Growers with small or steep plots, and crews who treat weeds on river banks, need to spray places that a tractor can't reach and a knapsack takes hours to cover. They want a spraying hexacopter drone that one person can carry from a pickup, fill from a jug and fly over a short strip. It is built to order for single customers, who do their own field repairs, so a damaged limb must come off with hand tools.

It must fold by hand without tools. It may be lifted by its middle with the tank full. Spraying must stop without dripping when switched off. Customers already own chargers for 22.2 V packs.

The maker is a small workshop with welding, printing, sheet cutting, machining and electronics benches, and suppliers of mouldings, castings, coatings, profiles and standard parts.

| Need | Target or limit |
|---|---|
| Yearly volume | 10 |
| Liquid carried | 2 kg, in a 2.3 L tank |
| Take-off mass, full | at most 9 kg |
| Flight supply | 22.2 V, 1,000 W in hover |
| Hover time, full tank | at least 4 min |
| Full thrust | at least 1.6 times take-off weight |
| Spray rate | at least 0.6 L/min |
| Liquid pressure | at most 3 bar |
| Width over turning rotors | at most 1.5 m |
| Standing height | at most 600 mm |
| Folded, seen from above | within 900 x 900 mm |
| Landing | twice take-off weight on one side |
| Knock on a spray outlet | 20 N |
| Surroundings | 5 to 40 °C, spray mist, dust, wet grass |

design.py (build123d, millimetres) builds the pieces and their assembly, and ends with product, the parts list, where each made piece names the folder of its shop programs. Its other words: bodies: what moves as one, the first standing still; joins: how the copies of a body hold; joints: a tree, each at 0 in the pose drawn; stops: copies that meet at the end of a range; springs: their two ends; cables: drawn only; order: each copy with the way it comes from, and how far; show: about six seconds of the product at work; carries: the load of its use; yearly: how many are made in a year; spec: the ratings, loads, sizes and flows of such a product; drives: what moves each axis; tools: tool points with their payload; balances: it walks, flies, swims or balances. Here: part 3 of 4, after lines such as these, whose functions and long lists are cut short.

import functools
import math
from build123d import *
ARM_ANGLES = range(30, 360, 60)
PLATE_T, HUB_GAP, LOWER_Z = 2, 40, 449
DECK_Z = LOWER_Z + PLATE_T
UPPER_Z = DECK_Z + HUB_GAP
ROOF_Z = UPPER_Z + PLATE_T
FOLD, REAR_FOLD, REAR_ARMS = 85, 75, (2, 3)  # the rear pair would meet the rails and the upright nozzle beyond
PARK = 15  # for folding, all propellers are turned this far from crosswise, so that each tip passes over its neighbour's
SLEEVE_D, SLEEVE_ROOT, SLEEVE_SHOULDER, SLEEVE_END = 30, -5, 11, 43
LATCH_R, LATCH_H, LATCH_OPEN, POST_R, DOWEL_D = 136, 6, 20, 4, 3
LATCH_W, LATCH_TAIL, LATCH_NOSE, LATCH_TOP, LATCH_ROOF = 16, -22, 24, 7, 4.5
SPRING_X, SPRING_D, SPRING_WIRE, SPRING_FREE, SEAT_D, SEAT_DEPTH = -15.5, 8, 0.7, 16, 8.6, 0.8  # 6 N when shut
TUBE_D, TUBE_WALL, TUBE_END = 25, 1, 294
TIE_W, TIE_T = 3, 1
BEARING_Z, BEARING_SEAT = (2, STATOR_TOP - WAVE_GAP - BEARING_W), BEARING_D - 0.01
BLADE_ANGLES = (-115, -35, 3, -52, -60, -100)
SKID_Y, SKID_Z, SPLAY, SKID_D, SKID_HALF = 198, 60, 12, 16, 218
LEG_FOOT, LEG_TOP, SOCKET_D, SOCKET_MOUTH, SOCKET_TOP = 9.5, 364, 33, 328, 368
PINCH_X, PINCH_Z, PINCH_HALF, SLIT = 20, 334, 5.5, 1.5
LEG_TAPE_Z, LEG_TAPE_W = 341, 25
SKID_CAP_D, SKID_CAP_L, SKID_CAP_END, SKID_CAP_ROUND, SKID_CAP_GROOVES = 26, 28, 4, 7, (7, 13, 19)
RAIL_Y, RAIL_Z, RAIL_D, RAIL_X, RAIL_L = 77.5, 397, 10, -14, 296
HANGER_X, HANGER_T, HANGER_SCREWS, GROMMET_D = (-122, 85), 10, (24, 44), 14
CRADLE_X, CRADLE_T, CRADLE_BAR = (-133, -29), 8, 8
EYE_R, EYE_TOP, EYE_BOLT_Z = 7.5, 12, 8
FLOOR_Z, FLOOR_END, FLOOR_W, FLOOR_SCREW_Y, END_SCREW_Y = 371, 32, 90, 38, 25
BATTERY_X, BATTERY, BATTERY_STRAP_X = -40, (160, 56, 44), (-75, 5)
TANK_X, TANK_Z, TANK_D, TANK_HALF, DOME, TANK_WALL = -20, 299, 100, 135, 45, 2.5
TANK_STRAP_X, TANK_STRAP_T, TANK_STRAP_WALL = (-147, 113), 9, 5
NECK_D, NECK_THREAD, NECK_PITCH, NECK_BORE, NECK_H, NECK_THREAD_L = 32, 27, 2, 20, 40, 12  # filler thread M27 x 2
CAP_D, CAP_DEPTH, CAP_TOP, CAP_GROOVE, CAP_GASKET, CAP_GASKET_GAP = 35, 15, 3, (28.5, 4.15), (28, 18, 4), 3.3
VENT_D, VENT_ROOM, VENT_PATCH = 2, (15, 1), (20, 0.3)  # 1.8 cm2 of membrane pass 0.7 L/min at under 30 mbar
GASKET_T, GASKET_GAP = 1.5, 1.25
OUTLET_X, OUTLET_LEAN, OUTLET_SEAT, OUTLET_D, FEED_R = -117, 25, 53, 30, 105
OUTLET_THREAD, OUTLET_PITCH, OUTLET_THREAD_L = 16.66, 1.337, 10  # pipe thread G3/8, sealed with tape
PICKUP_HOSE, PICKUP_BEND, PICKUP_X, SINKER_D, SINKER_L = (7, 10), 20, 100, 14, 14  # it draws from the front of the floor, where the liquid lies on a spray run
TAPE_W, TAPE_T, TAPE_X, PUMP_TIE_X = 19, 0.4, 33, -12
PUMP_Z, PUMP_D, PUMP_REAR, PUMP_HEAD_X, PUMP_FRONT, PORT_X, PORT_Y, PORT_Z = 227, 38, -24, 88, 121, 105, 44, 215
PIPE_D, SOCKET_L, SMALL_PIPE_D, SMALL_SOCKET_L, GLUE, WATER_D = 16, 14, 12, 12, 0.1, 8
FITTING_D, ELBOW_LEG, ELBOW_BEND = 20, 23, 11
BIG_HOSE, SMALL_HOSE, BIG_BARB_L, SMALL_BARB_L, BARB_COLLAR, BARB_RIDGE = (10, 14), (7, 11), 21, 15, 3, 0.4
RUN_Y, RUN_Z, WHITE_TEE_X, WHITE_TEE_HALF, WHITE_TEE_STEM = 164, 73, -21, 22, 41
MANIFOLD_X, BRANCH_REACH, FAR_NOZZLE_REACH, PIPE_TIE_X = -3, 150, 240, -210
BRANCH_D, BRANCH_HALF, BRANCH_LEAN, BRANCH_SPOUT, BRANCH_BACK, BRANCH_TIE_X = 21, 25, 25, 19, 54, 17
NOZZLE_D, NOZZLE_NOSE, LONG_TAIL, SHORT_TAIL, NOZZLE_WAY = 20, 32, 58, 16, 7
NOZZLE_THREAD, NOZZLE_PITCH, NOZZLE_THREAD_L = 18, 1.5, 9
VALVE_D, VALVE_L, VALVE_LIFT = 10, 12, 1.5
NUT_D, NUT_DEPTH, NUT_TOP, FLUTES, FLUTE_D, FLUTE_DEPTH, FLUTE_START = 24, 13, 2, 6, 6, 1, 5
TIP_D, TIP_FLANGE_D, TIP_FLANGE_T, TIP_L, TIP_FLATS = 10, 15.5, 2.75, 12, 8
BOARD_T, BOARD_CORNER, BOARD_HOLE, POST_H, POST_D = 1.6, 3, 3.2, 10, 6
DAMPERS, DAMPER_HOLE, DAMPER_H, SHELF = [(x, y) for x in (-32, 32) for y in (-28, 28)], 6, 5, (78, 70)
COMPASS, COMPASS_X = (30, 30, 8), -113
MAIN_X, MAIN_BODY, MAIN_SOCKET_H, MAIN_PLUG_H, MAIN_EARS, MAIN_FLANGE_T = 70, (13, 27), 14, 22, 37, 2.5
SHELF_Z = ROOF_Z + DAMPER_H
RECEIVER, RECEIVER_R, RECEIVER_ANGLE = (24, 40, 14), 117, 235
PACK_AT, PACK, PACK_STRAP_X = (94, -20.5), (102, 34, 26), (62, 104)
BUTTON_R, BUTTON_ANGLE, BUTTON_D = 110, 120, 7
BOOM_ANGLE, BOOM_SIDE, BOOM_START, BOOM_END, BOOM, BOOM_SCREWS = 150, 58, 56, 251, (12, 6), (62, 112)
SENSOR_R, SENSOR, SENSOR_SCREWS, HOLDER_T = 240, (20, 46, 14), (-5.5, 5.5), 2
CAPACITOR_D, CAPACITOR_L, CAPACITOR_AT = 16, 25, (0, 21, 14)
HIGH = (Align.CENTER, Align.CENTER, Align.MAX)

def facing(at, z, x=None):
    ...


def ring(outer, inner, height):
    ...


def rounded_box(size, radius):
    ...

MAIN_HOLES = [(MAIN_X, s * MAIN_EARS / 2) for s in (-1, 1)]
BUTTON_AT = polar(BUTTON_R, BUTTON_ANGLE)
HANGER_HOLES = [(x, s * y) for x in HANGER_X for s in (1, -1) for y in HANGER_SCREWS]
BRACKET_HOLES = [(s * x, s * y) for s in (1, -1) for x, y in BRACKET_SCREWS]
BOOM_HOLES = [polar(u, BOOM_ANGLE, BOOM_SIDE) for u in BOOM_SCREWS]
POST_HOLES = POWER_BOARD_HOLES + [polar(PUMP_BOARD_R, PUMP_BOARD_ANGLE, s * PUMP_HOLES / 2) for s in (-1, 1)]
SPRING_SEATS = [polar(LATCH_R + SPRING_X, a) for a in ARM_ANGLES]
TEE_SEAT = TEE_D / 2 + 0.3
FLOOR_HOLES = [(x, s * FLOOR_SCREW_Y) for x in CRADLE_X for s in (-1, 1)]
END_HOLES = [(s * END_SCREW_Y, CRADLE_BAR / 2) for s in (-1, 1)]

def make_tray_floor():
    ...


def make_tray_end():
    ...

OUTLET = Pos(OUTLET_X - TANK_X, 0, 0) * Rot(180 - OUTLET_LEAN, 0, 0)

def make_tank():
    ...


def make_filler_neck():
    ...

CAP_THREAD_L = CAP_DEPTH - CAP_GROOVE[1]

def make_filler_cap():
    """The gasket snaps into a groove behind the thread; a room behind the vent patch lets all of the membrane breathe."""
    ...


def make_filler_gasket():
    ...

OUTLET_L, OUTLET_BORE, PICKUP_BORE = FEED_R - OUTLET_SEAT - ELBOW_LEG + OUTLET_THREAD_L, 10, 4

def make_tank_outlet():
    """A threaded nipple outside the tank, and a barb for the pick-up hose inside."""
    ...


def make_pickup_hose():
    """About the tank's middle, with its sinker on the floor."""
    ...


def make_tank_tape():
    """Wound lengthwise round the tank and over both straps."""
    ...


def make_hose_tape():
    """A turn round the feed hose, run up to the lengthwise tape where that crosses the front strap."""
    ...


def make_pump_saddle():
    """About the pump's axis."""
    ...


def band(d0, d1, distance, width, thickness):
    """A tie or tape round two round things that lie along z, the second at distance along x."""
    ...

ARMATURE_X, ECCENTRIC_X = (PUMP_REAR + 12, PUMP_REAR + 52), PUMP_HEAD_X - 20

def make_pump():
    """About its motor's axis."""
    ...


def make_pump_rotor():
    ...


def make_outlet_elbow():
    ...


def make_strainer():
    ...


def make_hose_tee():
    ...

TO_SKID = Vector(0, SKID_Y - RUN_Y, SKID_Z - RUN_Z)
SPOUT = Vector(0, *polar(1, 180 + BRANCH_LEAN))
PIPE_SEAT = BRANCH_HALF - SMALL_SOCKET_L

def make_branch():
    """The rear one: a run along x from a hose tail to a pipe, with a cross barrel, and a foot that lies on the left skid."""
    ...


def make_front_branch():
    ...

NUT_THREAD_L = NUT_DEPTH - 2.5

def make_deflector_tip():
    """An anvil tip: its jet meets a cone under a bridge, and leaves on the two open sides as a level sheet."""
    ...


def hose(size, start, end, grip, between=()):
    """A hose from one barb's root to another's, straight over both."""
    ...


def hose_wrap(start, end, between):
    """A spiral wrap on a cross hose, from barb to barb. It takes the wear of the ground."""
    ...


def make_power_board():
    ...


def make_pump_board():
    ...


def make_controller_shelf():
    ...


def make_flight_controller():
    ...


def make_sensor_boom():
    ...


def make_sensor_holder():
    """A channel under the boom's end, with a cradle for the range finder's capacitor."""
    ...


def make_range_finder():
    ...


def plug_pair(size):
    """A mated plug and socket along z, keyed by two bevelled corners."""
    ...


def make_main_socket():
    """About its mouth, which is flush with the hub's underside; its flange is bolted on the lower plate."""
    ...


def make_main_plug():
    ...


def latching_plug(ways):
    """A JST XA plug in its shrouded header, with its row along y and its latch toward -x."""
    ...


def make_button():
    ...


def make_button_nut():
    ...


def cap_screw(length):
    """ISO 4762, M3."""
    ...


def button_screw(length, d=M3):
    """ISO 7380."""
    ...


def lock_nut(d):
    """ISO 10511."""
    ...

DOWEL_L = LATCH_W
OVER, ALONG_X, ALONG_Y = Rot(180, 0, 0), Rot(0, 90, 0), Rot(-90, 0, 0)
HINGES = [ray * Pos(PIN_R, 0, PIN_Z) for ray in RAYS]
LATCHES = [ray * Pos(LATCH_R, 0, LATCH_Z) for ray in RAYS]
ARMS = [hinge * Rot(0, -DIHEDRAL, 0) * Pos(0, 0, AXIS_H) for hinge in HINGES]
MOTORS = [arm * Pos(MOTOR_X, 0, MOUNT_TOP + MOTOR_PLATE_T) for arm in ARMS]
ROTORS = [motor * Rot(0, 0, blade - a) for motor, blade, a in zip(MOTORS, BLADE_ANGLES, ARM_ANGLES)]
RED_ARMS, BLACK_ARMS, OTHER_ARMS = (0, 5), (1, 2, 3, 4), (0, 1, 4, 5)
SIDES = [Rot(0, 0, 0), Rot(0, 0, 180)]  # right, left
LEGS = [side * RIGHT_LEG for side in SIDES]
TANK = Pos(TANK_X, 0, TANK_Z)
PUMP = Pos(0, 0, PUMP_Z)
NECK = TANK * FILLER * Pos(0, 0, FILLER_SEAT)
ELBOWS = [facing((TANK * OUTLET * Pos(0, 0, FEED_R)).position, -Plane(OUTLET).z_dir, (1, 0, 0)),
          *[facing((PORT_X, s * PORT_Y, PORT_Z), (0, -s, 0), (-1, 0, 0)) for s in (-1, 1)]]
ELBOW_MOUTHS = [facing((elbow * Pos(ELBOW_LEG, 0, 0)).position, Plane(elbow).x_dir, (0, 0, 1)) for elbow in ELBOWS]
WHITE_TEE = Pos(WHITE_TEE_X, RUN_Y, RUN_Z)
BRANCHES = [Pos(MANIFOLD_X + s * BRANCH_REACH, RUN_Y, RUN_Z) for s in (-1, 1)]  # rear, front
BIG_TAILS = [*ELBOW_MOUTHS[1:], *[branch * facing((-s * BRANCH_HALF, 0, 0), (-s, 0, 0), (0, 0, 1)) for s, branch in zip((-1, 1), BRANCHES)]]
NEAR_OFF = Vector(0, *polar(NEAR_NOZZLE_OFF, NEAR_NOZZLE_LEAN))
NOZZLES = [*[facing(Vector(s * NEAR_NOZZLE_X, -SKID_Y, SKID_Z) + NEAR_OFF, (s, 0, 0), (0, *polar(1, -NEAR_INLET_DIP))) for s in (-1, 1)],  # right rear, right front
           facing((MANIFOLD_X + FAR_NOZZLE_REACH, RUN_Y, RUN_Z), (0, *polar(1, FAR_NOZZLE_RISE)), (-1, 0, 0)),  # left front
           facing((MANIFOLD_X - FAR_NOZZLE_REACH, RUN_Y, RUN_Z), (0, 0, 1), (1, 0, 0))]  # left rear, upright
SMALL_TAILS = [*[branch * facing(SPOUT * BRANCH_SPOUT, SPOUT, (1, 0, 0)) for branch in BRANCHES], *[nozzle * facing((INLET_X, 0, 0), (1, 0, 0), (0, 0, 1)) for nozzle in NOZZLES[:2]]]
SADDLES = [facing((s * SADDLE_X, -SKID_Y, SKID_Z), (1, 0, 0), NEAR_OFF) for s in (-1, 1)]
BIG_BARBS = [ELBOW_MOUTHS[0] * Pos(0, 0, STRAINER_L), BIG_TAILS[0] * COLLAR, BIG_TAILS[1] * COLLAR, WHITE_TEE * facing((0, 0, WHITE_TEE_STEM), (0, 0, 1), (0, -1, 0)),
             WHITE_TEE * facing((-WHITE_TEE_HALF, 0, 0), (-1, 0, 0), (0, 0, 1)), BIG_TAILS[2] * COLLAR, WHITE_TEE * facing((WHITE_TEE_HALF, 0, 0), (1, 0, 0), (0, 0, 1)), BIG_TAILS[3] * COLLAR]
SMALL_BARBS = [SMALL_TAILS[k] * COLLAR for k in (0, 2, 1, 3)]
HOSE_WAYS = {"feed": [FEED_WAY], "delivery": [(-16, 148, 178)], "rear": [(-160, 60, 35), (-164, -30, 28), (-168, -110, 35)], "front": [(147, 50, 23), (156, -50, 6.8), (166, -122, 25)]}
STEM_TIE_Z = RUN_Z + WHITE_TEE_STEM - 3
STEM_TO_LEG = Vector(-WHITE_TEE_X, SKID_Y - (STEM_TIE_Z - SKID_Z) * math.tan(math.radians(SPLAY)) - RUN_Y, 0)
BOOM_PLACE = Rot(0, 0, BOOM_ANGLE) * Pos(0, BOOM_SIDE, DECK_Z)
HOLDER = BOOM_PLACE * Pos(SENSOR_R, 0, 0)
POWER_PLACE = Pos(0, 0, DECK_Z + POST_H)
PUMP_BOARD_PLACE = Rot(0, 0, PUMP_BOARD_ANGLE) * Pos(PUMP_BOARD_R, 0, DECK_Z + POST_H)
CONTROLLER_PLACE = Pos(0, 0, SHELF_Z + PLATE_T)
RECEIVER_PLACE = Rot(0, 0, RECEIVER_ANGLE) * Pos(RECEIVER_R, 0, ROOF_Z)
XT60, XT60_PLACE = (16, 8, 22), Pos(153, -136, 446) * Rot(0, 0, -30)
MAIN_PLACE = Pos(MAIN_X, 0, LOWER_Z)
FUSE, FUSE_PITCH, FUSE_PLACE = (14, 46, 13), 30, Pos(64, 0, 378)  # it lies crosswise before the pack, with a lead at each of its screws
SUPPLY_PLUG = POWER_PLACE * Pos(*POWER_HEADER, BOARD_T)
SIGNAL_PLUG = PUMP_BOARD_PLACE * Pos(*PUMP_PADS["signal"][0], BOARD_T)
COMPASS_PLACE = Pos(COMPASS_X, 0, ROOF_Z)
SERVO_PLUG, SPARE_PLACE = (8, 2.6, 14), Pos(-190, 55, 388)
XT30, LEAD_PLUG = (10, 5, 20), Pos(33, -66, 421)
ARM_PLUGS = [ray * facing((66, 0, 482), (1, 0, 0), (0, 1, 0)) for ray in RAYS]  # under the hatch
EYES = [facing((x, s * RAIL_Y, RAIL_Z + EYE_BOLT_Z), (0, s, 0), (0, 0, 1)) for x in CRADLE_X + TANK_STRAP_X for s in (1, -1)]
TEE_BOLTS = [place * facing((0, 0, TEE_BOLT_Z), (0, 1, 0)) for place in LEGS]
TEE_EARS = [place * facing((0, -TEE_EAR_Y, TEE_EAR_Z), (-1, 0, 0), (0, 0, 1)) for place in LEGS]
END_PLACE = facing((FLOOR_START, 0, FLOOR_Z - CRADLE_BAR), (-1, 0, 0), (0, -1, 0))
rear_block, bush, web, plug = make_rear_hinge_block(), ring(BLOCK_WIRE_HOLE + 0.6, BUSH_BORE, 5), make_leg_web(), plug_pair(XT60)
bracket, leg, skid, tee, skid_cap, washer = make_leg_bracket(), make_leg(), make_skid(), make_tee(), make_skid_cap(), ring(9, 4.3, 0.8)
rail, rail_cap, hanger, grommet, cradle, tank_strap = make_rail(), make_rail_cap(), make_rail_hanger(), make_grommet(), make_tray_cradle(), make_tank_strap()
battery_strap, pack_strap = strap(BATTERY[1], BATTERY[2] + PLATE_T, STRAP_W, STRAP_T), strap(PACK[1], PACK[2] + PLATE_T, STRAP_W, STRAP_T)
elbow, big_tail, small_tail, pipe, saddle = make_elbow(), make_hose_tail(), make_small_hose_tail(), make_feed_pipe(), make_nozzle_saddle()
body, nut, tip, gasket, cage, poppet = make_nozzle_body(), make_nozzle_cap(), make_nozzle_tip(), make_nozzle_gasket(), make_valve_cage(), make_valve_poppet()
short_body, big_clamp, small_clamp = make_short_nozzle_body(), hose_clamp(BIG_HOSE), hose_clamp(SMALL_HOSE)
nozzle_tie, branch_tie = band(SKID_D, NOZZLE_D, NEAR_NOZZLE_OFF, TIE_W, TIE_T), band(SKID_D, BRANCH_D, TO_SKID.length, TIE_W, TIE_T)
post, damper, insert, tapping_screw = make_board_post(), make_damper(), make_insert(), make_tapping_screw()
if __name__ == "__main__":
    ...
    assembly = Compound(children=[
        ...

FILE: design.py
        *[Pos(x, y, ROOF_Z) * cap_screw(55) for x, y in BRACKET_HOLES],  # Bracket bolt
        *[place * Pos(PINCH_X, -PINCH_HALF, PINCH_Z) * Rot(90, 0, 0) * cap_screw(16) for place in LEGS],  # Pinch bolt
        *[place * Pos(PINCH_X, PINCH_HALF, PINCH_Z) * ALONG_Y * lock_nut(3) for place in LEGS],  # Pinch nut
        *[place * Rot(0, -90, 0) * leg for place in LEGS],  # Leg
        *[place * skid for place in LEGS],  # Skid
        LEGS[0] * Pos(0, 0, LEG_TAPE_Z) * ring(SOCKET_D + 2 * TAPE_T, SOCKET_D, LEG_TAPE_W),  # Leg tape-1
        *[place * tee for place in LEGS],  # Tee
        *[place * Pos(0, 0, TEE_SEAT) * button_screw(40, 4) for place in TEE_BOLTS],  # Tee bolt
        *[place * OVER * Pos(0, 0, TEE_SEAT) * washer for place in TEE_BOLTS],  # Tee washer
        *[place * OVER * Pos(0, 0, TEE_SEAT + 0.8) * lock_nut(4) for place in TEE_BOLTS],  # Tee nut
        *[place * Pos(0, 0, PINCH_HALF) * cap_screw(16) for place in TEE_EARS],  # Ear bolt
        *[place * OVER * Pos(0, 0, PINCH_HALF) * lock_nut(3) for place in TEE_EARS],  # Ear nut
        *[facing((SKID_HALF + SKID_CAP_END - SKID_CAP_L, s * SKID_Y, SKID_Z), (1, 0, 0)) * skid_cap for s in (-1, 1)],  # Front skid cap
        *[facing((SKID_CAP_L - SKID_HALF - SKID_CAP_END, s * SKID_Y, SKID_Z), (-1, 0, 0)) * skid_cap for s in (-1, 1)],  # Rear skid cap
        *[Pos(x, 0, LOWER_Z) * side * hanger for x in HANGER_X for side in SIDES],  # Rail hanger
        *[Pos(x, y, LOWER_Z) * insert for x, y in HANGER_HOLES],  # Hanger insert
        *[Pos(x, y, DECK_Z) * button_screw(6) for x, y in HANGER_HOLES],  # Hanger screw
        *[Pos(x, y, RAIL_Z) * ALONG_X * grommet for x in HANGER_X for y in (RAIL_Y, -RAIL_Y)],  # Grommet
        *[Pos(RAIL_X, y, RAIL_Z) * rail for y in (RAIL_Y, -RAIL_Y)],  # Rail
        *[facing((RAIL_X + s * RAIL_L / 2, y, RAIL_Z), (s, 0, 0)) * rail_cap for y in (RAIL_Y, -RAIL_Y) for s in (-1, 1)],  # Rail cap
        *[Pos(x, 0, FLOOR_Z) * cradle for x in CRADLE_X],  # Tray cradle
        *[Pos(x, y, FLOOR_Z) * insert for x, y in FLOOR_HOLES],  # Tray insert
        *[END_PLACE * Pos(x, y, 0) * insert for x, y in END_HOLES],  # Tray insert
        Pos(0, 0, FLOOR_Z) * make_tray_floor(),  # Tray floor-1
        END_PLACE * make_tray_end(),  # Tray end-1
        *[Pos(x, y, FLOOR_Z + PLATE_T) * button_screw(6) for x, y in FLOOR_HOLES],  # Tray screw
        *[END_PLACE * Pos(x, y, PLATE_T) * button_screw(6) for x, y in END_HOLES],  # Tray screw
        *[place * Pos(0, 0, EYE_R) * button_screw(20) for place in EYES],  # Eye bolt
        *[place * OVER * Pos(0, 0, EYE_R) * lock_nut(3) for place in EYES],  # Eye nut
        Pos(BATTERY_X, 0, FLOOR_Z + PLATE_T) * rounded_box(BATTERY, 3),  # Flight battery-1
        *[Pos(x, 0, FLOOR_Z) * battery_strap for x in BATTERY_STRAP_X],  # Battery strap
        TANK * make_tank(),  # Tank-1
        *[Pos(x, 0, TANK_Z) * tank_strap for x in TANK_STRAP_X],  # Tank strap
        TANK * make_tank_tape(),  # Tank tape-1
        NECK * make_filler_neck(),  # Filler neck-1
        NECK * Pos(0, 0, NECK_H + (CAP_GASKET_GAP - CAP_GASKET[2]) / 2) * make_filler_gasket(),  # Filler gasket-1
        NECK * Pos(0, 0, NECK_H + CAP_GASKET_GAP - CAP_DEPTH) * make_filler_cap(),  # Filler cap-1
        NECK * Pos(0, 0, NECK_H + CAP_GASKET_GAP) * Cylinder(VENT_PATCH[0] / 2, VENT_PATCH[1], align=HIGH),  # Vent patch-1
        TANK * OUTLET * Pos(0, 0, OUTLET_SEAT) * make_tank_outlet(),  # Tank outlet-1
        TANK * make_pickup_hose(),  # Pick-up hose-1
        PUMP * make_pump_saddle(),  # Pump saddle-1
        PUMP * make_pump(),  # Pump-1
        PUMP * make_pump_rotor(),  # Pump rotor-1
        facing((PUMP_TIE_X, 0, TANK_Z), (1, 0, 0), (0, 0, -1)) * band(TANK_D, PUMP_D, TANK_Z - PUMP_Z, TIE_W + 1, TIE_T),  # Pump tie-1
        facing((TAPE_X, 0, TANK_Z), (1, 0, 0), (0, 0, -1)) * band(TANK_D, PUMP_D, TANK_Z - PUMP_Z, TAPE_W, TAPE_T),  # Pump tape-1
        make_hose_tape(),  # Hose tape-1
        ELBOWS[0] * make_outlet_elbow(),  # Outlet elbow-1
        *[place * elbow for place in ELBOWS[1:]],  # Elbow
        ELBOW_MOUTHS[0] * make_strainer(),  # Strainer-1
        *[place * big_tail for place in BIG_TAILS],  # Hose tail
        *[place * small_tail for place in SMALL_TAILS],  # Small hose tail
        WHITE_TEE * make_hose_tee(),  # Hose tee-1
        facing((WHITE_TEE_X, RUN_Y, STEM_TIE_Z), (0, 0, 1), STEM_TO_LEG) * band(18, TUBE_D + 1.1, STEM_TO_LEG.length, TIE_W, TIE_T),  # Tee tie-1
        BRANCHES[0] * make_branch(),  # Branch-1
        BRANCHES[1] * make_front_branch(),  # Front branch-1
        *[place * facing(TO_SKID + Vector(s * BRANCH_TIE_X, 0, 0), (1, 0, 0), -TO_SKID) * branch_tie for place in BRANCHES for s in (-1, 1)],  # Branch tie
        *[place * facing((s * PIPE_SEAT, 0, 0), (s, 0, 0)) * pipe for s, place in zip((-1, 1), BRANCHES)],  # Feed pipe
        facing((PIPE_TIE_X, SKID_Y, SKID_Z), (1, 0, 0), -TO_SKID) * band(SKID_CAP_D, SMALL_PIPE_D, TO_SKID.length, TIE_W, TIE_T),  # Pipe tie-1
        *[place * body for place in NOZZLES[:2]],  # Nozzle body
        *[place * short_body for place in (NOZZLES[3], NOZZLES[2])],  # Short nozzle body
        *[place * Pos(0, 0, NOZZLE_NOSE - VALVE_L) * cage for place in NOZZLES],  # Valve cage
        *[place * Pos(0, 0, NOZZLE_NOSE - VALVE_L) * poppet for place in NOZZLES],  # Valve poppet
        *[place * Pos(0, 0, NOZZLE_NOSE + (GASKET_GAP - GASKET_T) / 2) * gasket for place in NOZZLES],  # Nozzle gasket
        *[place * Pos(0, 0, NOZZLE_NOSE + GASKET_GAP) * tip for place in NOZZLES[:3]],  # Nozzle tip
        NOZZLES[3] * Pos(0, 0, NOZZLE_NOSE + GASKET_GAP) * make_deflector_tip(),  # Deflector tip-1
        *[place * Pos(0, 0, NOZZLE_NOSE + GASKET_GAP + TIP_FLANGE_T - NUT_DEPTH) * nut for place in NOZZLES],  # Nozzle cap
        *[place * saddle for place in SADDLES],  # Nozzle saddle
        *[place * nozzle_tie for place in SADDLES],  # Nozzle tie
        hose(BIG_HOSE, *BIG_BARBS[0:2], BIG_BARB_L + 1, HOSE_WAYS["feed"]),  # Feed hose-1
        hose(BIG_HOSE, *BIG_BARBS[2:4], BIG_BARB_L + 1, HOSE_WAYS["delivery"]),  # Delivery hose-1
        hose(BIG_HOSE, *BIG_BARBS[4:6], BIG_BARB_L + 1),  # Rear link hose-1
        hose(BIG_HOSE, *BIG_BARBS[6:8], BIG_BARB_L + 1),  # Front link hose-1

        hose(SMALL_HOSE, *SMALL_BARBS[0:2], SMALL_BARB_L + 1, HOSE_WAYS["rear"]),  # Rear cross hose-1
        hose(SMALL_HOSE, *SMALL_BARBS[2:4], SMALL_BARB_L + 1, HOSE_WAYS["front"]),  # Front cross hose-1
        hose_wrap(*SMALL_BARBS[0:2], HOSE_WAYS["rear"]),  # Rear hose wrap-1
        hose_wrap(*SMALL_BARBS[2:4], HOSE_WAYS["front"]),  # Front hose wrap-1
        *[place * Pos(0, 0, 10) * big_clamp for place in BIG_BARBS],  # Hose clamp
        *[place * Pos(0, 0, 8) * small_clamp for place in SMALL_BARBS],  # Small hose clamp
        *[Pos(x, y, DECK_Z) * post for x, y in POST_HOLES],  # Board post
        *[Pos(x, y, LOWER_Z) * OVER * button_screw(6) for x, y in POST_HOLES],  # Post screw
        *[Pos(x, y, DECK_Z + POST_H + BOARD_T) * button_screw(6) for x, y in POST_HOLES],  # Board screw
        POWER_PLACE * make_power_board(),  # Power board-1
        PUMP_BOARD_PLACE * make_pump_board(),  # Pump board-1
        SUPPLY_PLUG * latching_plug(3),  # Supply plug-1
        SIGNAL_PLUG * latching_plug(2),  # Signal plug-1
        *[Pos(x, y, ROOF_Z) * damper for x, y in DAMPERS],  # Damper
        Pos(0, 0, SHELF_Z) * make_controller_shelf(),  # Controller shelf-1
        CONTROLLER_PLACE * make_flight_controller(),  # Flight controller-1
        RECEIVER_PLACE * rounded_box(RECEIVER, 1.5),  # Receiver-1
        COMPASS_PLACE * rounded_box(COMPASS, 2),  # Compass-1
        Pos(*BUTTON_AT, ROOF_Z) * make_button(),  # Arming button-1
        Pos(*BUTTON_AT, ROOF_Z) * make_button_nut(),  # Button nut-1
        Pos(*PACK_AT, ROOF_Z) * rounded_box(PACK, 3),  # Pump battery-1
        *[Pos(x, PACK_AT[1], UPPER_Z) * pack_strap for x in PACK_STRAP_X],  # Pack strap
        BOOM_PLACE * make_sensor_boom(),  # Sensor boom-1
        *[Pos(x, y, DECK_Z + BOOM[1]) * button_screw(14) for x, y in BOOM_HOLES],  # Boom screw
        *[Pos(x, y, LOWER_Z) * OVER * lock_nut(3) for x, y in BOOM_HOLES],  # Boom nut
        HOLDER * make_sensor_holder(),  # Sensor holder-1
        HOLDER * Pos(0, 0, -HOLDER_T) * make_range_finder(),  # Range finder-1
        *[HOLDER * Pos(x, 0, BOOM[1]) * button_screw(14) for x in SENSOR_SCREWS],  # Sensor screw
        HOLDER * Pos(CAPACITOR_AT) * ALONG_Y * Cylinder(CAPACITOR_D / 2, CAPACITOR_L),  # Sensor capacitor-1
        SPARE_PLACE * rounded_box(SERVO_PLUG, 0.4),  # Spare plug-1
        XT60_PLACE * plug,  # Pump plug-1
        MAIN_PLACE * make_main_socket(),  # Main socket-1
        MAIN_PLACE * make_main_plug(),  # Main plug-1
        FUSE_PLACE * rounded_box(FUSE, 1.5),  # Main fuse-1
        *[Pos(x, y, LOWER_Z) * OVER * button_screw(10) for x, y in MAIN_HOLES],  # Socket screw
        *[Pos(x, y, DECK_Z + MAIN_FLANGE_T) * lock_nut(3) for x, y in MAIN_HOLES],  # Socket nut
        *[place * plug for place in ARM_PLUGS],  # Arm plug
        LEAD_PLUG * plug_pair(XT30),  # Pump lead plug-1
    ])


# ---------------------------------------------------------------- the product

def at(place, *point):
    return [round(v, 3) for v in (place * Pos(*point)).position]


def way(place, *direction):
    return [round(v, 6) for v in ((place * Pos(*direction)).position - place.position).normalized()]


def nth(name, k, each=1):
    """The copies of a piece that belong to set k, counted from 0."""
    return [f"{name}-{k * each + i + 1}" for i in range(each)]


def every(name, count):
    return nth(name, 0, count)


def put(copies, direction, travel=40):
    return {"put": [copies] if isinstance(copies, str) else copies, "from": list(direction), "travel": travel}


def eye_bolts(k):
    """The steps that close both eyes of a cradle or strap."""
    (left_bolt, right_bolt), (left_nut, right_nut) = nth("Eye bolt", k, 2), nth("Eye nut", k, 2)
    return [put(left_bolt, LEFT, 25), put(left_nut, RIGHT, 10), put(right_bolt, RIGHT, 25), put(right_nut, LEFT, 10)]


def wound(copies, how="wound"):
    return {"put": [copies] if isinstance(copies, str) else copies, "in_place": how}


def mount_of(k):
    """An arm's mount and its cap."""
    if k in RED_ARMS:
        return f"Front motor mount-{RED_ARMS.index(k) + 1}", f"Front mount cap-{RED_ARMS.index(k) + 1}"
    return f"Motor mount-{BLACK_ARMS.index(k) + 1}", f"Mount cap-{BLACK_ARMS.index(k) + 1}"


def block_of(k):
    """An arm's hinge block, and the fold that its toe allows."""
    return (f"Rear hinge block-{REAR_ARMS.index(k) + 1}", REAR_FOLD) if k in REAR_ARMS else (f"Hinge block-{OTHER_ARMS.index(k) + 1}", FOLD)


def propeller_of(k):
    return f"Propeller {'CW' if k % 2 else 'CCW'}-{k // 2 + 1}"


def made(folder, material, finish, **more):
    return {"folder": folder, "material": material, "finish": finish, **more}


def bought(name, material, finish, grams, **more):
    return {"bought": name, "material": material, "finish": finish, "grams": grams, **more}


def carbon_tube(d, length, grams, more=""):
    return bought(f"roll-wrapped carbon-fibre tube {d} x {d - 2 * TUBE_WALL} x {length:g}{more}", "carbon fibre", CARBON, grams)


def screw(name):
    return {"bought": name, "finish": "blackened steel"}


def thread(male, d, pitch, start, end):
    return {"male": male, "d": d, "pitch": pitch, "from": list(start), "to": list(end)}


LAMINATE, ALUMINIUM, STAINLESS = "phenolic laminate", "aluminium 6061-T6", "stainless steel 303"
CARBON, BLACK, RED, ANODISED, CREAM, MILKY = "#26272b plastic", "#1d1d1f plastic", "#d8342c plastic", "#1b1b1e anodised", "#e6dfbd plastic", "#cfd6c2 plastic"
STATOR, PUMP_UNIT, VALVE = "frameless outrunner motor 4908, 380 rpm/V, 22.2 V 550 W", "DC motor 12 V 15 W with diaphragm pump head, 0.7 L/min, and built-in bypass valve, 3 bar", "anti-drip check valve cartridge 10 x 12, 0.7 bar"
MAIN_PAIR = "anti-spark plug and flanged socket with 8 mm contacts, 150 A, 300 A peak"
BRANCH_NAMES, TIPS = ["Branch-1", "Front branch-1"], [*every("Nozzle tip", 3), "Deflector tip-1"]
HOSES = ["Feed hose-1", "Delivery hose-1", "Rear link hose-1", "Front link hose-1"]
CROSS_HOSES = ["Rear cross hose-1", "Front cross hose-1"]
BODIES = [*every("Nozzle body", 2), "Short nozzle body-2", "Short nozzle body-1"]
SKID_CAPS = [(f"{end} skid cap-{k + 1}", f"Skid-{k + 1}", s) for end, s in (("Front", 1), ("Rear", -1)) for k in range(2)]
UP, DOWN, FORE, AFT, LEFT, RIGHT = (0, 0, 1), (0, 0, -1), (1, 0, 0), (-1, 0, 0), (0, 1, 0), (0, -1, 0)
NOSE_THREAD = [thread(True, NOZZLE_THREAD, NOZZLE_PITCH, (0, 0, NOZZLE_NOSE), (0, 0, NOZZLE_NOSE - NOZZLE_THREAD_L))]

pieces = {
    "Lower plate": made("lower_plate", LAMINATE, CARBON),
    "Upper plate": made("upper_plate", LAMINATE, CARBON),
    "Hatch": made("hatch", LAMINATE, CARBON),
    "Hub spacer": made("hub_spacer", ALUMINIUM, "aluminium"),
    "Hinge block": made("hinge_block", ALUMINIUM, ANODISED),
    "Rear hinge block": made("rear_hinge_block", ALUMINIUM, ANODISED),
    "Hinge pin": made("hinge_pin", "stainless steel 420", "stainless steel"),
    "Latch": made("latch", "PA12", RED),
    "Latch spring": made("latch_spring", "stainless steel 304", "stainless steel"),
    "Arm sleeve": made("arm_sleeve", ALUMINIUM, ANODISED),
    "Front motor mount": made("motor_mount", "PA12", RED),
    "Motor mount": made("motor_mount", "PA12", BLACK),
    "Front mount cap": made("mount_cap", "PA12", RED),
    "Mount cap": made("mount_cap", "PA12", BLACK),
    "Motor plate": made("motor_plate", LAMINATE, CARBON),
    "Motor base": made("motor_base", ALUMINIUM, ANODISED),
    "Motor bell": made("motor_bell", ALUMINIUM, ANODISED),
    "Flux ring": made("flux_ring", "mild steel S235", "black paint"),
    "Motor shaft": made("motor_shaft", STAINLESS, "stainless steel"),
    "Propeller cap": made("propeller_cap", ALUMINIUM, ANODISED),
    "Leg bracket": made("leg_bracket", "PA12", BLACK),
    "Leg web": made("leg_web", "PA12", BLACK),
    "Tee": made("tee", "PA12", BLACK),
    "Front skid cap": made("skid_cap", "TPU", "#e02a2a rubber"),
    "Rear skid cap": made("skid_cap", "TPU", "black rubber"),
    "Rail hanger": made("rail_hanger", "PA12", BLACK),
    "Tray cradle": made("tray_cradle", "PA12", BLACK),
    "Tray floor": made("tray_floor", LAMINATE, CARBON),
    "Tray end": made("tray_end", LAMINATE, CARBON),
    "Tank": made("tank", "HDPE", "#e3be12 plastic"),
    "Tank strap": made("tank_strap", "PA12", "#4a4d52 plastic"),
    "Filler neck": made("filler_neck", "HDPE", "#d2b016 plastic", threads=[thread(True, NECK_THREAD, NECK_PITCH, (0, 0, NECK_H), (0, 0, NECK_H - NECK_THREAD_L))]),
    "Filler cap": made("filler_cap", "PVC", "#8c1c1c plastic", threads=[thread(False, NECK_THREAD, NECK_PITCH, (0, 0, 0), (0, 0, CAP_THREAD_L))]),
    "Filler gasket": made("filler_gasket", "rubber FKM", "black rubber"),
    "Tank outlet": made("tank_outlet", "HDPE", BLACK, threads=[thread(True, OUTLET_THREAD, OUTLET_PITCH, (0, 0, OUTLET_L), (0, 0, OUTLET_L - OUTLET_THREAD_L))]),
    "Pump saddle": made("pump_saddle", "PA12", BLACK),
    "Hose tail": made("hose_tail", "PVC", CREAM),
    "Small hose tail": made("small_hose_tail", "brass C360", "brass"),
    "Branch": made("branch", "resin", BLACK),
    "Front branch": made("front_branch", "resin", BLACK),
    "Feed pipe": made("feed_pipe", "PVC", BLACK),
    "Nozzle body": made("nozzle_body", "PVC", BLACK, threads=NOSE_THREAD),
    "Short nozzle body": made("short_nozzle_body", "PVC", BLACK, threads=NOSE_THREAD),
    "Nozzle cap": made("nozzle_cap", "acetal (POM)", BLACK, threads=[thread(False, NOZZLE_THREAD, NOZZLE_PITCH, (0, 0, 0), (0, 0, NUT_THREAD_L))]),
    "Nozzle gasket": made("nozzle_gasket", "rubber FKM", "black rubber"),
    "Nozzle saddle": made("nozzle_saddle", "PA12", BLACK),
    "Board post": made("board_post", ALUMINIUM, "aluminium"),
    "Power board": made("power_board", "FR4", "green plastic"),
    "Pump board": made("pump_board", "FR4", "green plastic"),
    "Controller shelf": made("controller_shelf", LAMINATE, CARBON),
    "Sensor boom": made("sensor_boom", ALUMINIUM, ANODISED),
    "Sensor holder": made("sensor_holder", "PA12", BLACK),
    # Carbon tube is stock that its supplier cuts to length and drills
    "Arm tube": carbon_tube(TUBE_D, TUBE_END - SLEEVE_SHOULDER, 33, ", cross-drilled"),
    "Leg": carbon_tube(TUBE_D, LEG_TOP - LEG_FOOT, 41, ", cross-drilled"),
    "Skid": carbon_tube(SKID_D, 2 * SKID_HALF, 32),
    "Rail": carbon_tube(RAIL_D, RAIL_L, 13),
    "Stator core": bought(STATOR, "electrical steel M270-35A", "dark grey paint", 54),
    "Stator winding": bought(STATOR, "copper", "copper", 36),
    "Magnet ring": bought(STATOR, "steel", "nickel", 18),
    "Bearing outer ring": {"bought": "BEARING 695"},
    "Bearing inner ring": {"bought": "BEARING 695"},
    "Wave washer": bought("wave washer 5.2 x 7.5 x 0.2, 12 N", "stainless spring steel 301", "stainless steel", 0.04, flexible=True),
    "Propeller CCW": bought("carbon propeller 15 x 5.5, anticlockwise", "carbon fibre", CARBON, 24),
    "Propeller CW": bought("carbon propeller 15 x 5.5, clockwise", "carbon fibre", CARBON, 24),
    "Speed controller": bought("brushless speed controller 40 A, 6S, sleeved", "FR4", BLACK, 26),
    "Flight battery": bought("lithium polymer battery 6S 22.2 V 5.2 Ah 35C with balance lead and thermistor", "plastic", "#10382a plastic", 760),
    "Pump battery": bought("lithium polymer battery 3S 11.1 V 2.2 Ah with protection board and thermistor", "plastic", "#2b72d6 plastic", 175),
    "Flight controller": bought("flight controller 5 V 2 W with gyroscopes, accelerometers and barometer", "ABS", "#e4e4e0 plastic", 36),
    "Compass": bought("compass and satellite receiver module, 5 V 0.3 W", "ABS", "#a9a6dc plastic", 10),
    "Receiver": bought("radio receiver 2.4 GHz, 5 V", "ABS", BLACK, 14),
    "Range finder": bought("laser range finder 40 m, 5 V 0.7 W", "ABS", "#34363a plastic", 22, threads=[thread(False, 3, 0.5, (x, 0, 0), (x, 0, -7)) for x in SENSOR_SCREWS]),
    "Sensor capacitor": bought("electrolytic capacitor 2200 uF 16 V", "aluminium", "aluminium", 7),
    "Arming button": bought("panel push button M7, momentary, 1 A", "PA6", "#c82020 plastic", 2, threads=[thread(True, BUTTON_D, 0.75, (0, 0, 4), (0, 0, -PLATE_T))]),
    "Button nut": bought("panel nut M7 x 0.75", "brass C360", "nickel", 0.8, threads=[thread(False, BUTTON_D, 0.75, (0, 0, 0), (0, 0, 2))]),
    "Main socket": bought(MAIN_PAIR, "PA6", "#f4c542 plastic", 17),
    "Main plug": bought(MAIN_PAIR, "PA6", "#f4c542 plastic", 19),
    "Main fuse": bought("bolt-down fuse 200 A, 32 V, breaking 2,000 A, with straight and angled ring terminals in a shrink sleeve", "PA6", BLACK, 25),
    **{name: bought("XT60 plug and socket, 60 A", "PA6", "#f4c542 plastic", 7) for name in ("Arm plug", "Pump plug")},
    "Pump lead plug": bought("XT30 plug and socket, 15 A, 30 A peak", "PA6", "#f4c542 plastic", 2),
    "Supply plug": bought("JST XA plug and header, 3 ways, keyed and latching, 3 A", "PA6", "white plastic", 0.8),
    "Signal plug": bought("JST XA plug and header, 2 ways, keyed and latching, 3 A", "PA6", "white plastic", 0.6),
    "Spare plug": bought("servo plug, keyed, 3 A", "PA6", BLACK, 0.4),
    "Pump": bought(PUMP_UNIT, "PA6-GF30", BLACK, 190),
    "Pump rotor": bought(PUMP_UNIT, "steel", "steel", 60),
    "Nozzle tip": bought("flat-fan spray tip 80 degrees, 0.17 L/min within 5 % at 1.4 bar", "acetal (POM)", "#f2b21c plastic", 1.2),
    "Deflector tip": bought("anvil spray tip, level sheet, 0.17 L/min within 5 % at 1.4 bar", "acetal (POM)", "#f2b21c plastic", 1.3),
    "Valve cage": bought(VALVE, "acetal (POM)", "white plastic", 0.6),
    "Valve poppet": bought(VALVE, "rubber FKM", "black rubber", 0.2),
    "Vent patch": bought("self-adhesive vent membrane 20 mm, passes air and no liquid", "PET", "white plastic", 0.1),  # porous PTFE on a backing
    "Elbow": bought("PVC socket elbow 16 mm", "PVC", CREAM, 9),
    "Outlet elbow": bought("PVC elbow, socket 16 mm to female G3/8", "PVC", CREAM, 9, threads=[thread(False, OUTLET_THREAD, OUTLET_PITCH, (0, 0, ELBOW_LEG), (0, 0, ELBOW_LEG - OUTLET_THREAD_L - 1))]),
    "Strainer": bought("in-line strainer, 80 mesh, 16 mm spigot to 10 mm barb", "PVC", CREAM, 16),  # its body unscrews at the hexagon, and its screen comes out
    "Hose tee": bought("barbed hose tee 10 mm", "PA6", "#e4e2d2 plastic", 18),
    **{name[:-2]: bought("polyurethane hose 10 x 14, 6 bar", "TPU", MILKY, grams, flexible=True, tube=BIG_HOSE[1]) for name, grams in zip(HOSES, (12, 22, 8, 10))},
    **{name[:-2]: bought("polyurethane hose 7 x 11, 6 bar", "TPU", MILKY, 22, flexible=True, tube=SMALL_HOSE[1]) for name in CROSS_HOSES},
    **{f"{end} hose wrap": bought("polyethylene spiral wrap for 11 mm hose, 320 long", "HDPE", BLACK, 11, flexible=True) for end in ("Rear", "Front")},
    "Pick-up hose": bought("pick-up hose 7 x 10 with stainless sinker", "silicone", MILKY, 26, flexible=True, tube=PICKUP_HOSE[1]),
    "Hose clamp": bought("ear hose clamp 14 mm", "stainless steel 304", "stainless steel", 2, flexible=True),
    "Small hose clamp": bought("ear hose clamp 11 mm", "stainless steel 304", "stainless steel", 1.5, flexible=True),
    "Damper": bought("rubber damper ball for 6 mm holes", "silicone", "black rubber", 0.6),
    "Grommet": bought("rubber grommet 10 x 14 x 10", "rubber EPDM", "black rubber", 1.3),
    "Wire bush": bought("rubber cable grommet for a 20 mm hole, bore 18", "rubber EPDM", "black rubber", 0.4),
    "Rail cap": bought("rubber end cap for 10 mm tube", "rubber EPDM", "black rubber", 0.7),
    "Battery strap": bought("hook-and-loop strap 15 x 250", "PA6", "black fabric", 3),
    "Pack strap": bought("hook-and-loop strap 15 x 150", "PA6", "black fabric", 2),
    "Tank tape": bought("filament tape 19 mm", "PET", "#ded9b0 plastic", 6, flexible=True),
    "Pump tape": bought("filament tape 19 mm", "PET", "#ded9b0 plastic", 3, flexible=True),
    "Hose tape": bought("filament tape 19 mm", "PET", "#ded9b0 plastic", 2, flexible=True),
    "Leg tape": bought("cloth tape 25 mm", "PET", "#6c7078 plastic", 1.2, flexible=True),
    "Pump tie": bought("cable tie 4 x 450", "PA6", "#e4e2d2 plastic", 2, flexible=True),
    **{name: bought("cable tie 3 x 200", "PA6", "#e4e2d2 plastic", 0.6, flexible=True) for name in ("Tee tie", "Pipe tie")},
    **{name: bought("cable tie 3 x 150", "PA6", BLACK, 0.5, flexible=True) for name in ("Controller tie", "Nozzle tie")},
    "Branch tie": bought("cable tie 3 x 200", "PA6", BLACK, 0.6, flexible=True),
    **{name: {"bought": "ISO7380 M3x8"} for name in ("Lower hub screw", "Upper hub screw", "Hatch screw")},
    **{name: {"bought": "ISO7380 M3x6"} for name in ("Post screw", "Board screw", "Tray screw", "Hanger screw", "Shaft screw")},
    **{name: {"bought": "INSERT M3x4"} for name in ("Mount insert", "Hanger insert", "Tray insert")},
    **{name: screw("ISO4762 M3x8") for name in ("Plate screw", "Motor screw")},
    "Propeller screw": screw("ISO4762 M3x10"),
    "Socket screw": screw("ISO7380 M3x10"),
    **{name: screw("ISO7380 M3x14") for name in ("Boom screw", "Sensor screw")},
    **{name: screw("ISO4762 M3x16") for name in ("Pinch bolt", "Ear bolt")},
    **{name: screw("ISO10511 M3") for name in ("Cross nut", "Bracket nut", "Pinch nut", "Ear nut", "Boom nut", "Eye nut", "Socket nut")},
    "Pin clip": {"bought": "DIN6799 3.2"},
    "Shaft washer": {"bought": "ISO7089 M3"},
    "Bracket bolt": screw("ISO4762 M3x55"),
    "Cross bolt": screw("ISO7380 M3x35"),
    "Clamp screw": screw("TAPPING 2.9x13"),
    "Eye bolt": screw("ISO7380 M3x20"),
    "Tee bolt": {"bought": "ISO7380 M4x40", "material": "stainless steel 304", "finish": "stainless steel"},
    "Tee nut": {"bought": "ISO10511 M4", "material": "stainless steel 304", "finish": "stainless steel"},
    "Tee washer": {"bought": "ISO7089 M4", "material": "stainless steel 304", "finish": "stainless steel"},
    "Latch dowel": {"bought": "ISO2338 3x16"},
}

bodies, joins, joints, stops, springs, drives, arm_groups, arm_steps, propeller_steps = {"frame": ["Lower plate-1"]}, [], [], [], [], [], [], [], []
PARKED = [(a - blade + PARK) % 180 - 90 for a, blade in zip(ARM_ANGLES, BLADE_ANGLES)]
for k, (hinge, latch_place, arm, motor, rotor) in enumerate(zip(HINGES, LATCHES, ARMS, MOTORS, ROTORS)):
    n, (mount_name, cap_name), (block_name, fold) = k + 1, mount_of(k), block_of(k)
    up, down, out, side = way(arm, *UP), way(arm, *DOWN), way(arm, *FORE), way(arm, *LEFT)
    outer, inner = nth("Bearing outer ring", k, 2), nth("Bearing inner ring", k, 2)
    bodies[f"arm {n}"] = [f"{name}-{n}" for name in ("Arm sleeve", "Arm tube", "Cross bolt", "Cross nut", "Motor plate", "Speed controller", "Controller tie", "Motor base", "Stator core", "Stator winding")] \
        + [mount_name, cap_name, *outer, *nth("Mount insert", k, 4), *nth("Clamp screw", k, 4), *nth("Plate screw", k, 4), *nth("Motor screw", k, 4)]
    bodies[f"rotor {n}"] = [f"{name}-{n}" for name in ("Motor shaft", "Motor bell", "Flux ring", "Magnet ring", "Wave washer", "Shaft washer", "Shaft screw", "Propeller cap")] + [propeller_of(k), *inner, *nth("Propeller screw", k, 2)]
    bodies[f"latch {n}"] = [f"Latch-{n}"]
    # The speed controller lies on double-sided foam tape; inserts are melted in with a hot tip; the shaft is a push fit in the inner rings
    joins += [*[[f"{name}-{n}", block_name, "press"] for name in ("Latch dowel", "Wire bush")], [f"Arm tube-{n}", f"Arm sleeve-{n}", "glue"], [f"Arm tube-{n}", mount_name, "clamp"], [f"Arm tube-{n}", cap_name, "clamp"],
              [f"Speed controller-{n}", mount_name, "glue"], [f"Controller tie-{n}", f"Speed controller-{n}", "tie"], [f"Stator core-{n}", f"Motor base-{n}", "glue"],
              [f"Motor shaft-{n}", f"Motor bell-{n}", "press"], [f"Flux ring-{n}", f"Motor bell-{n}", "glue"], [f"Magnet ring-{n}", f"Flux ring-{n}", "glue"],
              *[[copy, mount_name, "press"] for copy in nth("Mount insert", k, 4)],
              *[[copy, f"Motor base-{n}", "press"] for copy in outer], *[[copy, f"Motor shaft-{n}", "press"] for copy in inner]]
    joints += [{"name": f"latch {n}", "type": "hinge", "on": "frame", "moves": f"latch {n}", "at": at(latch_place, 0, 0, 0), "axis": way(latch_place, *RIGHT), "range": [0, LATCH_OPEN]},
               {"name": f"fold {n}", "type": "hinge", "on": "frame", "moves": f"arm {n}", "at": at(hinge, 0, 0, 0), "axis": side, "range": [0, fold],
                "after": {f"latch {n}": LATCH_OPEN, f"rotor {n}": PARKED[k]}, "holds_by": [f"Latch-{n}", f"Arm sleeve-{n}"]},
               {"name": f"rotor {n}", "type": "hinge", "on": f"arm {n}", "moves": f"rotor {n}", "at": at(motor, 0, 0, BEARING_Z[1]), "axis": up}]
    stops += [*[{"joint": f"fold {n}", "at": angle, "between": [f"Arm sleeve-{n}", block_name]} for angle in (0, fold)],
              *[{"joint": f"latch {n}", "at": angle, "between": [f"Latch-{n}", "Upper plate-1"]} for angle in (0, LATCH_OPEN)]]
    springs += [{"copy": f"Latch spring-{n}", "from": ["frame", [*SPRING_SEATS[k], ROOF_Z - SEAT_DEPTH]], "to": [f"latch {n}", at(latch_place, SPRING_X, 0, LATCH_ROOF)]}]
    # 380 rpm/V gives 0.025 N m an ampere: 22 A at full thrust, 30 A for seconds, 6,700 rpm
    drives += [{"joint": f"rotor {n}", "by": [f"Stator core-{n}", f"Magnet ring-{n}"], "rated": 0.55, "peak": 0.75, "speed": 40200}]
    # Each bell is balanced to G6.3 with putty inside its rim before it goes on its base
    # A hollow anvil in the empty lower seat backs the upper inner ring, and guides and stops the shaft
    # The lower bearing follows under a punch that bears on both its rings, with the base held by its four threads and the shaft backed at its pilot
    arm_groups += [
        {"group": f"bell {n}", "steps": [put(f"Motor bell-{n}", up), put(f"Motor shaft-{n}", up), put(f"Flux ring-{n}", down), put(f"Magnet ring-{n}", down)]},
        {"group": f"motor {n}", "steps": [put(f"Motor base-{n}", up), put([outer[1], inner[1]], up), put([f"Stator core-{n}", f"Stator winding-{n}"], up),
                                          put(f"Wave washer-{n}", up), put(f"@bell {n}", up), put([outer[0], inner[0]], down), put(f"Shaft washer-{n}", down), put(f"Shaft screw-{n}", down),
                                          put(f"Motor plate-{n}", down), put(nth("Motor screw", k, 4), down)]},
        {"group": f"arm {n}", "steps": [put(f"Arm sleeve-{n}", up), put(f"Arm tube-{n}", out), put(f"Cross bolt-{n}", up), put(f"Cross nut-{n}", down), put(mount_name, down),
                                        put(nth("Mount insert", k, 4), up, 10), put(cap_name, up),
                                        put(nth("Clamp screw", k, 4), up), put(f"Speed controller-{n}", down), wound(f"Controller tie-{n}", "tied"), put(f"@motor {n}", up), put(nth("Plate screw", k, 4), up)]}]
    arm_steps += [put(f"@arm {n}", out, 60), put(f"Hinge pin-{n}", way(hinge, *RIGHT), 30), put(f"Pin clip-{n}", way(hinge, *FORE), 20),
                  put(f"Latch spring-{n}", UP), put(f"Latch-{n}", UP), put(f"Latch dowel-{n}", side, DOWEL_L + 2)]
    propeller_steps += [put(propeller_of(k), up), put(f"Propeller cap-{n}", up), put(nth("Propeller screw", k, 2), up)]

leg_steps = []
for k, place in enumerate(LEGS):
    n, outboard, inboard = k + 1, way(place, *RIGHT), way(place, *LEFT)
    joins += [[f"Leg-{n}", f"Leg bracket-{n}", "clamp"], [f"Leg-{n}", f"Tee-{n}", "clamp"], [f"Skid-{n}", f"Tee-{n}", "glue"]]
    leg_steps += [put(f"Leg-{n}", way(place, *DOWN), 50), put(f"Pinch bolt-{n}", outboard), put(f"Pinch nut-{n}", inboard, 15),
                  {"group": f"foot {n}", "steps": [put(f"Tee-{n}", UP), put(f"Skid-{n}", FORE, SKID_HALF + 30)]}, put(f"@foot {n}", way(place, *DOWN), 50),
                  put(f"Tee bolt-{n}", inboard, 50), put(f"Tee washer-{n}", outboard), put(f"Tee nut-{n}", outboard), put(f"Ear bolt-{n}", way(place, *AFT)), put(f"Ear nut-{n}", way(place, *FORE))]

nozzle_groups = []
for k, place in enumerate(NOZZLES):
    n, nose = k + 1, way(place, *UP)
    bodies[f"poppet {n}"] = [f"Valve poppet-{n}"]
    # The cartridge's own spring keeps the poppet shut, and the pump's pressure opens it
    joints += [{"name": f"valve {n}", "type": "slide", "on": "frame", "moves": f"poppet {n}", "at": at(place, 0, 0, NOZZLE_NOSE - 2), "axis": nose, "range": [0, VALVE_LIFT], "holds_by": "load"}]
    stops += [{"joint": f"valve {n}", "at": lift, "between": [f"Valve poppet-{n}", f"Valve cage-{n}"]} for lift in (0, VALVE_LIFT)]
    nozzle_groups += [{"group": f"nozzle {n}", "steps": [put(BODIES[k], nose), put([f"Valve cage-{n}", f"Valve poppet-{n}"], nose), *[put(copy, nose) for copy in (f"Nozzle gasket-{n}", TIPS[k], f"Nozzle cap-{n}")],
                                                         *([put(f"Small hose tail-{k + 3}", way(place, *FORE))] if k < 2 else [])]}]

bodies["pump rotor"] = ["Pump rotor-1"]
joints += [{"name": "pump", "type": "hinge", "on": "frame", "moves": "pump rotor", "at": [ARMATURE_X[0], 0, PUMP_Z], "axis": list(FORE)}]
drives += [{"joint": "pump", "by": ["Pump-1", "Pump rotor-1"], "rated": 0.035, "peak": 0.1, "speed": 18000}]

BIG_BARB_OWNERS = ["Strainer-1", "Hose tail-1", "Hose tail-2", "Hose tee-1", "Hose tee-1", "Hose tail-3", "Hose tee-1", "Hose tail-4"]
SMALL_BARB_OWNERS = [f"Small hose tail-{n}" for n in (1, 3, 2, 4)]
for hoses, owners, clamp in ((HOSES, BIG_BARB_OWNERS, "Hose clamp"), (CROSS_HOSES, SMALL_BARB_OWNERS, "Small hose clamp")):
    for k, owner in enumerate(owners):
        joins += [[hoses[k // 2], owner, "press"], [f"{clamp}-{k + 1}", hoses[k // 2], "crimp"]]
joins += [
    # Inserts are melted in with a hot tip
    *[[copy, f"Rail hanger-{k + 1}", "press"] for k in range(4) for copy in nth("Hanger insert", k, 2)],
    *[[copy, f"Tray cradle-{k % 2 + 1}", "press"] for k in range(3) for copy in nth("Tray insert", k, 2)],
    *[[rail_name, eye, "clamp"] for rail_name in every("Rail", 2) for eye in every("Tray cradle", 2) + every("Tank strap", 2)],
    *[[cap, skid_name, "press"] for cap, skid_name, _ in SKID_CAPS],
    *[[f"Grommet-{k + 1}", other, "press"] for k in range(4) for other in (f"Rail hanger-{k + 1}", f"Rail-{k % 2 + 1}")],  # a grommet grips its rail, and its lips keep it in the hanger
    *[[f"Rail cap-{k + 1}", f"Rail-{k // 2 + 1}", "press"] for k in range(4)],
    *[[copy, *other] for copy in every("Battery strap", 2) for other in (("Flight battery-1", "tie"), ("Tray floor-1", "linked"))],
    *[[copy, *other] for copy, plate in zip(every("Pack strap", 2), ("Hatch-1", "Upper plate-1")) for other in (("Pump battery-1", "tie"), (plate, "linked"))],
    # Tapes and the vent patch stick by their own adhesive; PVC is solvent-cemented to PVC, and bonded with epoxy to resin, nylon and brass
    *[["Tank tape-1", other, "glue"] for other in every("Tank strap", 2)], ["Pump tape-1", "Pump-1", "glue"], *[["Pump tie-1", other, "tie"] for other in ("Tank-1", "Pump-1")],
    *[[copy, "Tank-1", "linked"] for copy in ("Tank tape-1", "Pump tape-1")],  # wound on the polyethylene, a tape holds by its own turns
    *[[f"{end} hose wrap-1", f"{end} cross hose-1", "press"] for end in ("Rear", "Front")],  # a spiral wrap grips its hose by its own turns
    ["Hose tape-1", "Feed hose-1", "glue"], ["Leg tape-1", "Leg bracket-1", "glue"], ["Pump saddle-1", "Pump-1", "glue"],
    # Neck and outlet are welded to the tank with hot air and polyethylene rod
    *[[copy, "Tank-1", "weld"] for copy in ("Filler neck-1", "Tank outlet-1")], ["Pick-up hose-1", "Tank outlet-1", "press"],
    ["Vent patch-1", "Filler cap-1", "glue"], ["Filler gasket-1", "Filler cap-1", "snap"], ["Strainer-1", "Outlet elbow-1", "glue"], ["Tee tie-1", "Hose tee-1", "tie"], ["Tee tie-1", "Leg-2", "tie"],
    *[[f"Elbow-{n}", other, "glue"] for n in (1, 2) for other in ("Pump-1", f"Hose tail-{n}")],
    *[[BRANCH_NAMES[n - 1], other, "glue"] for n in (1, 2) for other in (f"Hose tail-{n + 2}", f"Small hose tail-{n}", f"Feed pipe-{n}")],
    *[[f"Branch tie-{k + 1}", other, "tie"] for k in range(4) for other in (BRANCH_NAMES[k // 2], "Skid-2")],
    *[["Pipe tie-1", other, "tie"] for other in ("Feed pipe-1", "Rear skid cap-2")],
    ["Feed pipe-1", BODIES[3], "glue"], ["Feed pipe-2", BODIES[2], "glue"],
    *[[BODIES[k], other, "glue"] for k in range(2) for other in (f"Small hose tail-{k + 3}", f"Nozzle saddle-{k + 1}")],
    *[[f"Nozzle tie-{k + 1}", other, "tie"] for k in range(2) for other in (BODIES[k], "Skid-1")],
    # Dampers are pulled through their holes and held by their lips; flight controller, receiver and compass lie on double-sided foam tape
    *[[copy, other, "press"] for copy in every("Damper", 4) for other in ("Hatch-1", "Controller shelf-1")],
    ["Flight controller-1", "Controller shelf-1", "glue"], ["Receiver-1", "Upper plate-1", "glue"], ["Compass-1", "Upper plate-1", "glue"], ["Sensor capacitor-1", "Sensor holder-1", "glue"],
    ["Supply plug-1", "Power board-1", "solder"], ["Signal plug-1", "Pump board-1", "solder"],
]

filler_way, outlet_way = way(NECK, *UP), way(OUTLET, *UP)
# Leads have no steps: each is drawn through its tube as its limb is built, and plugged in before the hatch goes on
order = [
    put("Lower plate-1", UP), put([block_of(k)[0] for k in range(6)] + every("Hub spacer", 10), UP), put(every("Lower hub screw", 22), DOWN),
    *[put(f"Wire bush-{k + 1}", way(hinge, *FORE), 20) for k, hinge in enumerate(HINGES)],
    put(every("Board post", 6), UP), put(every("Post screw", 6), DOWN), put(["Power board-1", "Pump board-1"], UP), put(["Supply plug-1", "Signal plug-1"], UP), put(every("Board screw", 6), UP),
    put("Main socket-1", UP), put(every("Socket screw", 2), DOWN), put(every("Socket nut", 2), UP),
    put("Sensor boom-1", UP), put(every("Boom screw", 2), UP), put(every("Boom nut", 2), DOWN),
    *[{"group": f"hanger {k + 1}", "steps": [put(f"Rail hanger-{k + 1}", UP), put(nth("Hanger insert", k, 2), UP), put(f"Grommet-{k + 1}", FORE)]} for k in range(4)],
    *[{"group": f"cradle {k + 1}", "steps": [put(f"Tray cradle-{k + 1}", UP), put(nth("Tray insert", k, 2), UP)]} for k in range(2)],
    # Each piece of the carrier is slid on the rails and fastened before the next; the tray's floor spaces the cradles, and the hub's holes the hangers
    {"group": "carrier", "steps": [put("@cradle 2", UP), put("Rail-1", FORE, 150), put("Rail-2", FORE, 150), *eye_bolts(1), *[put(f"@hanger {k + 1}", AFT if k < 2 else FORE, 70) for k in range(4)],
                                   put("@cradle 1", AFT), put("Tray floor-1", UP), put(every("Tray screw", 4), UP), *eye_bolts(0),
                                   put(nth("Tray insert", 2, 2), AFT), put("Tray end-1", AFT), put(nth("Tray screw", 2, 2), AFT)]},
    put("@carrier", DOWN), put(every("Hanger screw", 8), UP), put(every("Leg web", 4), UP),
    {"group": "roof", "steps": [put("Upper plate-1", UP), put("Arming button-1", DOWN), put("Button nut-1", UP)]},
    put("@roof", UP), put(every("Upper hub screw", 18), UP),
    *[{"put": [f"Leg bracket-{k + 1}"], "path": [[0, 0, -8], [0, s * 90, 0]]} for k, s in enumerate((-1, 1))], put(every("Bracket bolt", 8), UP, 60), put(every("Bracket nut", 8), DOWN, 10),
    *arm_groups, *arm_steps, put(every("Arm plug", 6), UP),
    {"group": "hatch", "steps": [put("Hatch-1", UP), put(every("Damper", 4), UP), put("Controller shelf-1", UP)]},
    put("@hatch", UP), put(every("Hatch screw", 4), UP),
    {"group": "filler cap", "steps": [put("Filler cap-1", filler_way), put("Vent patch-1", way(NECK, *DOWN)), put("Filler gasket-1", way(NECK, *DOWN))]},
    {"group": "pump", "steps": [put(["Pump-1", "Pump rotor-1"], DOWN), put("Pump saddle-1", UP), put("Elbow-1", RIGHT), put("Elbow-2", LEFT), put(every("Hose tail", 2), AFT, 20)]},
    # The pick-up hose is pushed on the outlet's barb, and fed in through the outlet's hole ahead of it
    {"group": "tank", "steps": [put("Tank-1", UP), put("Filler neck-1", filler_way), put("@filler cap", filler_way), put("Tank outlet-1", outlet_way), wound("Pick-up hose-1", "threaded"),
                                put("Outlet elbow-1", outlet_way), put("Strainer-1", FORE, 20), put("@pump", DOWN), wound("Pump tie-1", "tied"), wound("Pump tape-1")]},
    put("Tank strap-1", AFT), *eye_bolts(2), {"put": ["@tank"], "path": [[65, 0, 0], [0, 0, -120]]}, put("Tank strap-2", FORE, 70), *eye_bolts(3), wound("Tank tape-1"),
    put(["Rail cap-1", "Rail cap-3"], AFT, 20), put(["Rail cap-2", "Rail cap-4"], FORE, 20),
    *leg_steps, wound("Leg tape-1"), *[put(cap, (s, 0, 0)) for cap, _, s in SKID_CAPS],
    *nozzle_groups,
    *[{"group": f"branch {k + 1}", "steps": [put(BRANCH_NAMES[k], UP), put(f"Hose tail-{k + 3}", (-s, 0, 0)), put(f"Small hose tail-{k + 1}", SPOUT), put(f"Feed pipe-{k + 1}", (s, 0, 0)),
                                             put(f"@nozzle {4 - k}", (s, 0, 0))]} for k, s in enumerate((-1, 1))],
    {"group": "manifold", "steps": [put("Hose tee-1", UP), put(HOSES[2], AFT), put(HOSES[3], FORE), put("@branch 1", AFT), put("@branch 2", FORE)]},
    put("@manifold", -TO_SKID.normalized(), 30), wound(every("Branch tie", 4) + ["Tee tie-1", "Pipe tie-1"], "tied"),
    put(every("Nozzle saddle", 2), NEAR_OFF.normalized()), *[put(f"@nozzle {n}", NEAR_OFF.normalized()) for n in (1, 2)], wound(every("Nozzle tie", 2), "tied"),
    # Ear clamps are closed rings: they are slid on each hose before it is bent to its run and pushed on its barbs, then crimped
    wound(HOSES[:2] + CROSS_HOSES, "threaded"), wound(every("Hose clamp", 8) + every("Small hose clamp", 4), "opened"), wound("Hose tape-1"), wound(["Rear hose wrap-1", "Front hose wrap-1"]),
    put("Sensor holder-1", way(HOLDER, *FORE), 30), put("Range finder-1", DOWN), put(every("Sensor screw", 2), UP), put("Sensor capacitor-1", UP),
    put(["Flight controller-1", "Receiver-1", "Compass-1", "Pump battery-1"], UP), wound(every("Pack strap", 2), "threaded"),
    put("Flight battery-1", FORE, 260), wound(every("Battery strap", 2), "threaded"), put("Main fuse-1", FORE), put("Main plug-1", DOWN, 20), put(["Pump plug-1", "Spare plug-1"], DOWN), put("Pump lead plug-1", RIGHT, 20),
    *propeller_steps,
]


def cable(d, colour, *points):
    """A lead through (body, point) or (body, point, direction); a direction left out follows the neighbours."""
    places, through = [Vector(p[1]) for p in points], []
    for k, p in enumerate(points):
        chords = [(b - a).normalized() for a, b in zip(places[max(k - 1, 0):k + 1], places[max(k - 1, 0) + 1:k + 2])]
        through.append([p[0], [round(v, 2) for v in places[k]], [round(v, 3) for v in (Vector(*p[2]) if len(p) > 2 else sum(chords, Vector())).normalized()]])
    return {"d": d, "finish": f"{colour} rubber", "through": through}


def leads(d, colours, apart, *points):
    """Leads and their black return, side by side."""
    return [cable(d, shade, *[(p[0], Vector(*p[1]) + Vector(*apart).normalized() * d * (len(colours) / 2 - k), *p[2:]) for p in points]) for k, shade in enumerate([*colours, "black"])]


def on(body, place, *points):
    """Points (x, y, z) or (x, y, z, direction) given in a place's own frame."""
    return [(body, at(place, *p[:3]), *[way(place, *d) for d in p[3:]]) for p in points]


WORLD = Location()

# Rails
#   22.2 V, 45 A in hover and 130 A at full thrust: flight battery, 200 A main fuse, 150 A main plug (the isolator) in its bolted socket, 8 AWG leads, power board
#     For each arm, 22 A and 30 A for seconds: a 30 A blade fuse, a 60 A arm plug and a 14 AWG pair to its 40 A speed controller
#   5 V, 2 A: regulator on the power board, supply plug, flight controller, and from there receiver, compass and range finder
#     The supply plug's third core brings the pack's voltage, and the flight controller lands the craft at 21 V
#   11.1 V, 1.4 A: pump battery, pump plug, 2 A time-lag fuse and transistor on the pump board, pump lead plug, pump
# Signals, all at the flight controller: six speed controllers (they sense the rotors from the idle phase, and brake them), pump board, receiver, compass, range finder, arming button
# The compass lies at the back of the roof, 140 mm from the main leads; the range finder's spare lead hangs free with its plug
# A speed controller's signal returns by its own minus lead; every other signal has a return beside it
# The arming button and the radio's kill channel take the signal from all seven drives; without it the speed controllers stop and a pull-down shuts the pump off
cables = []
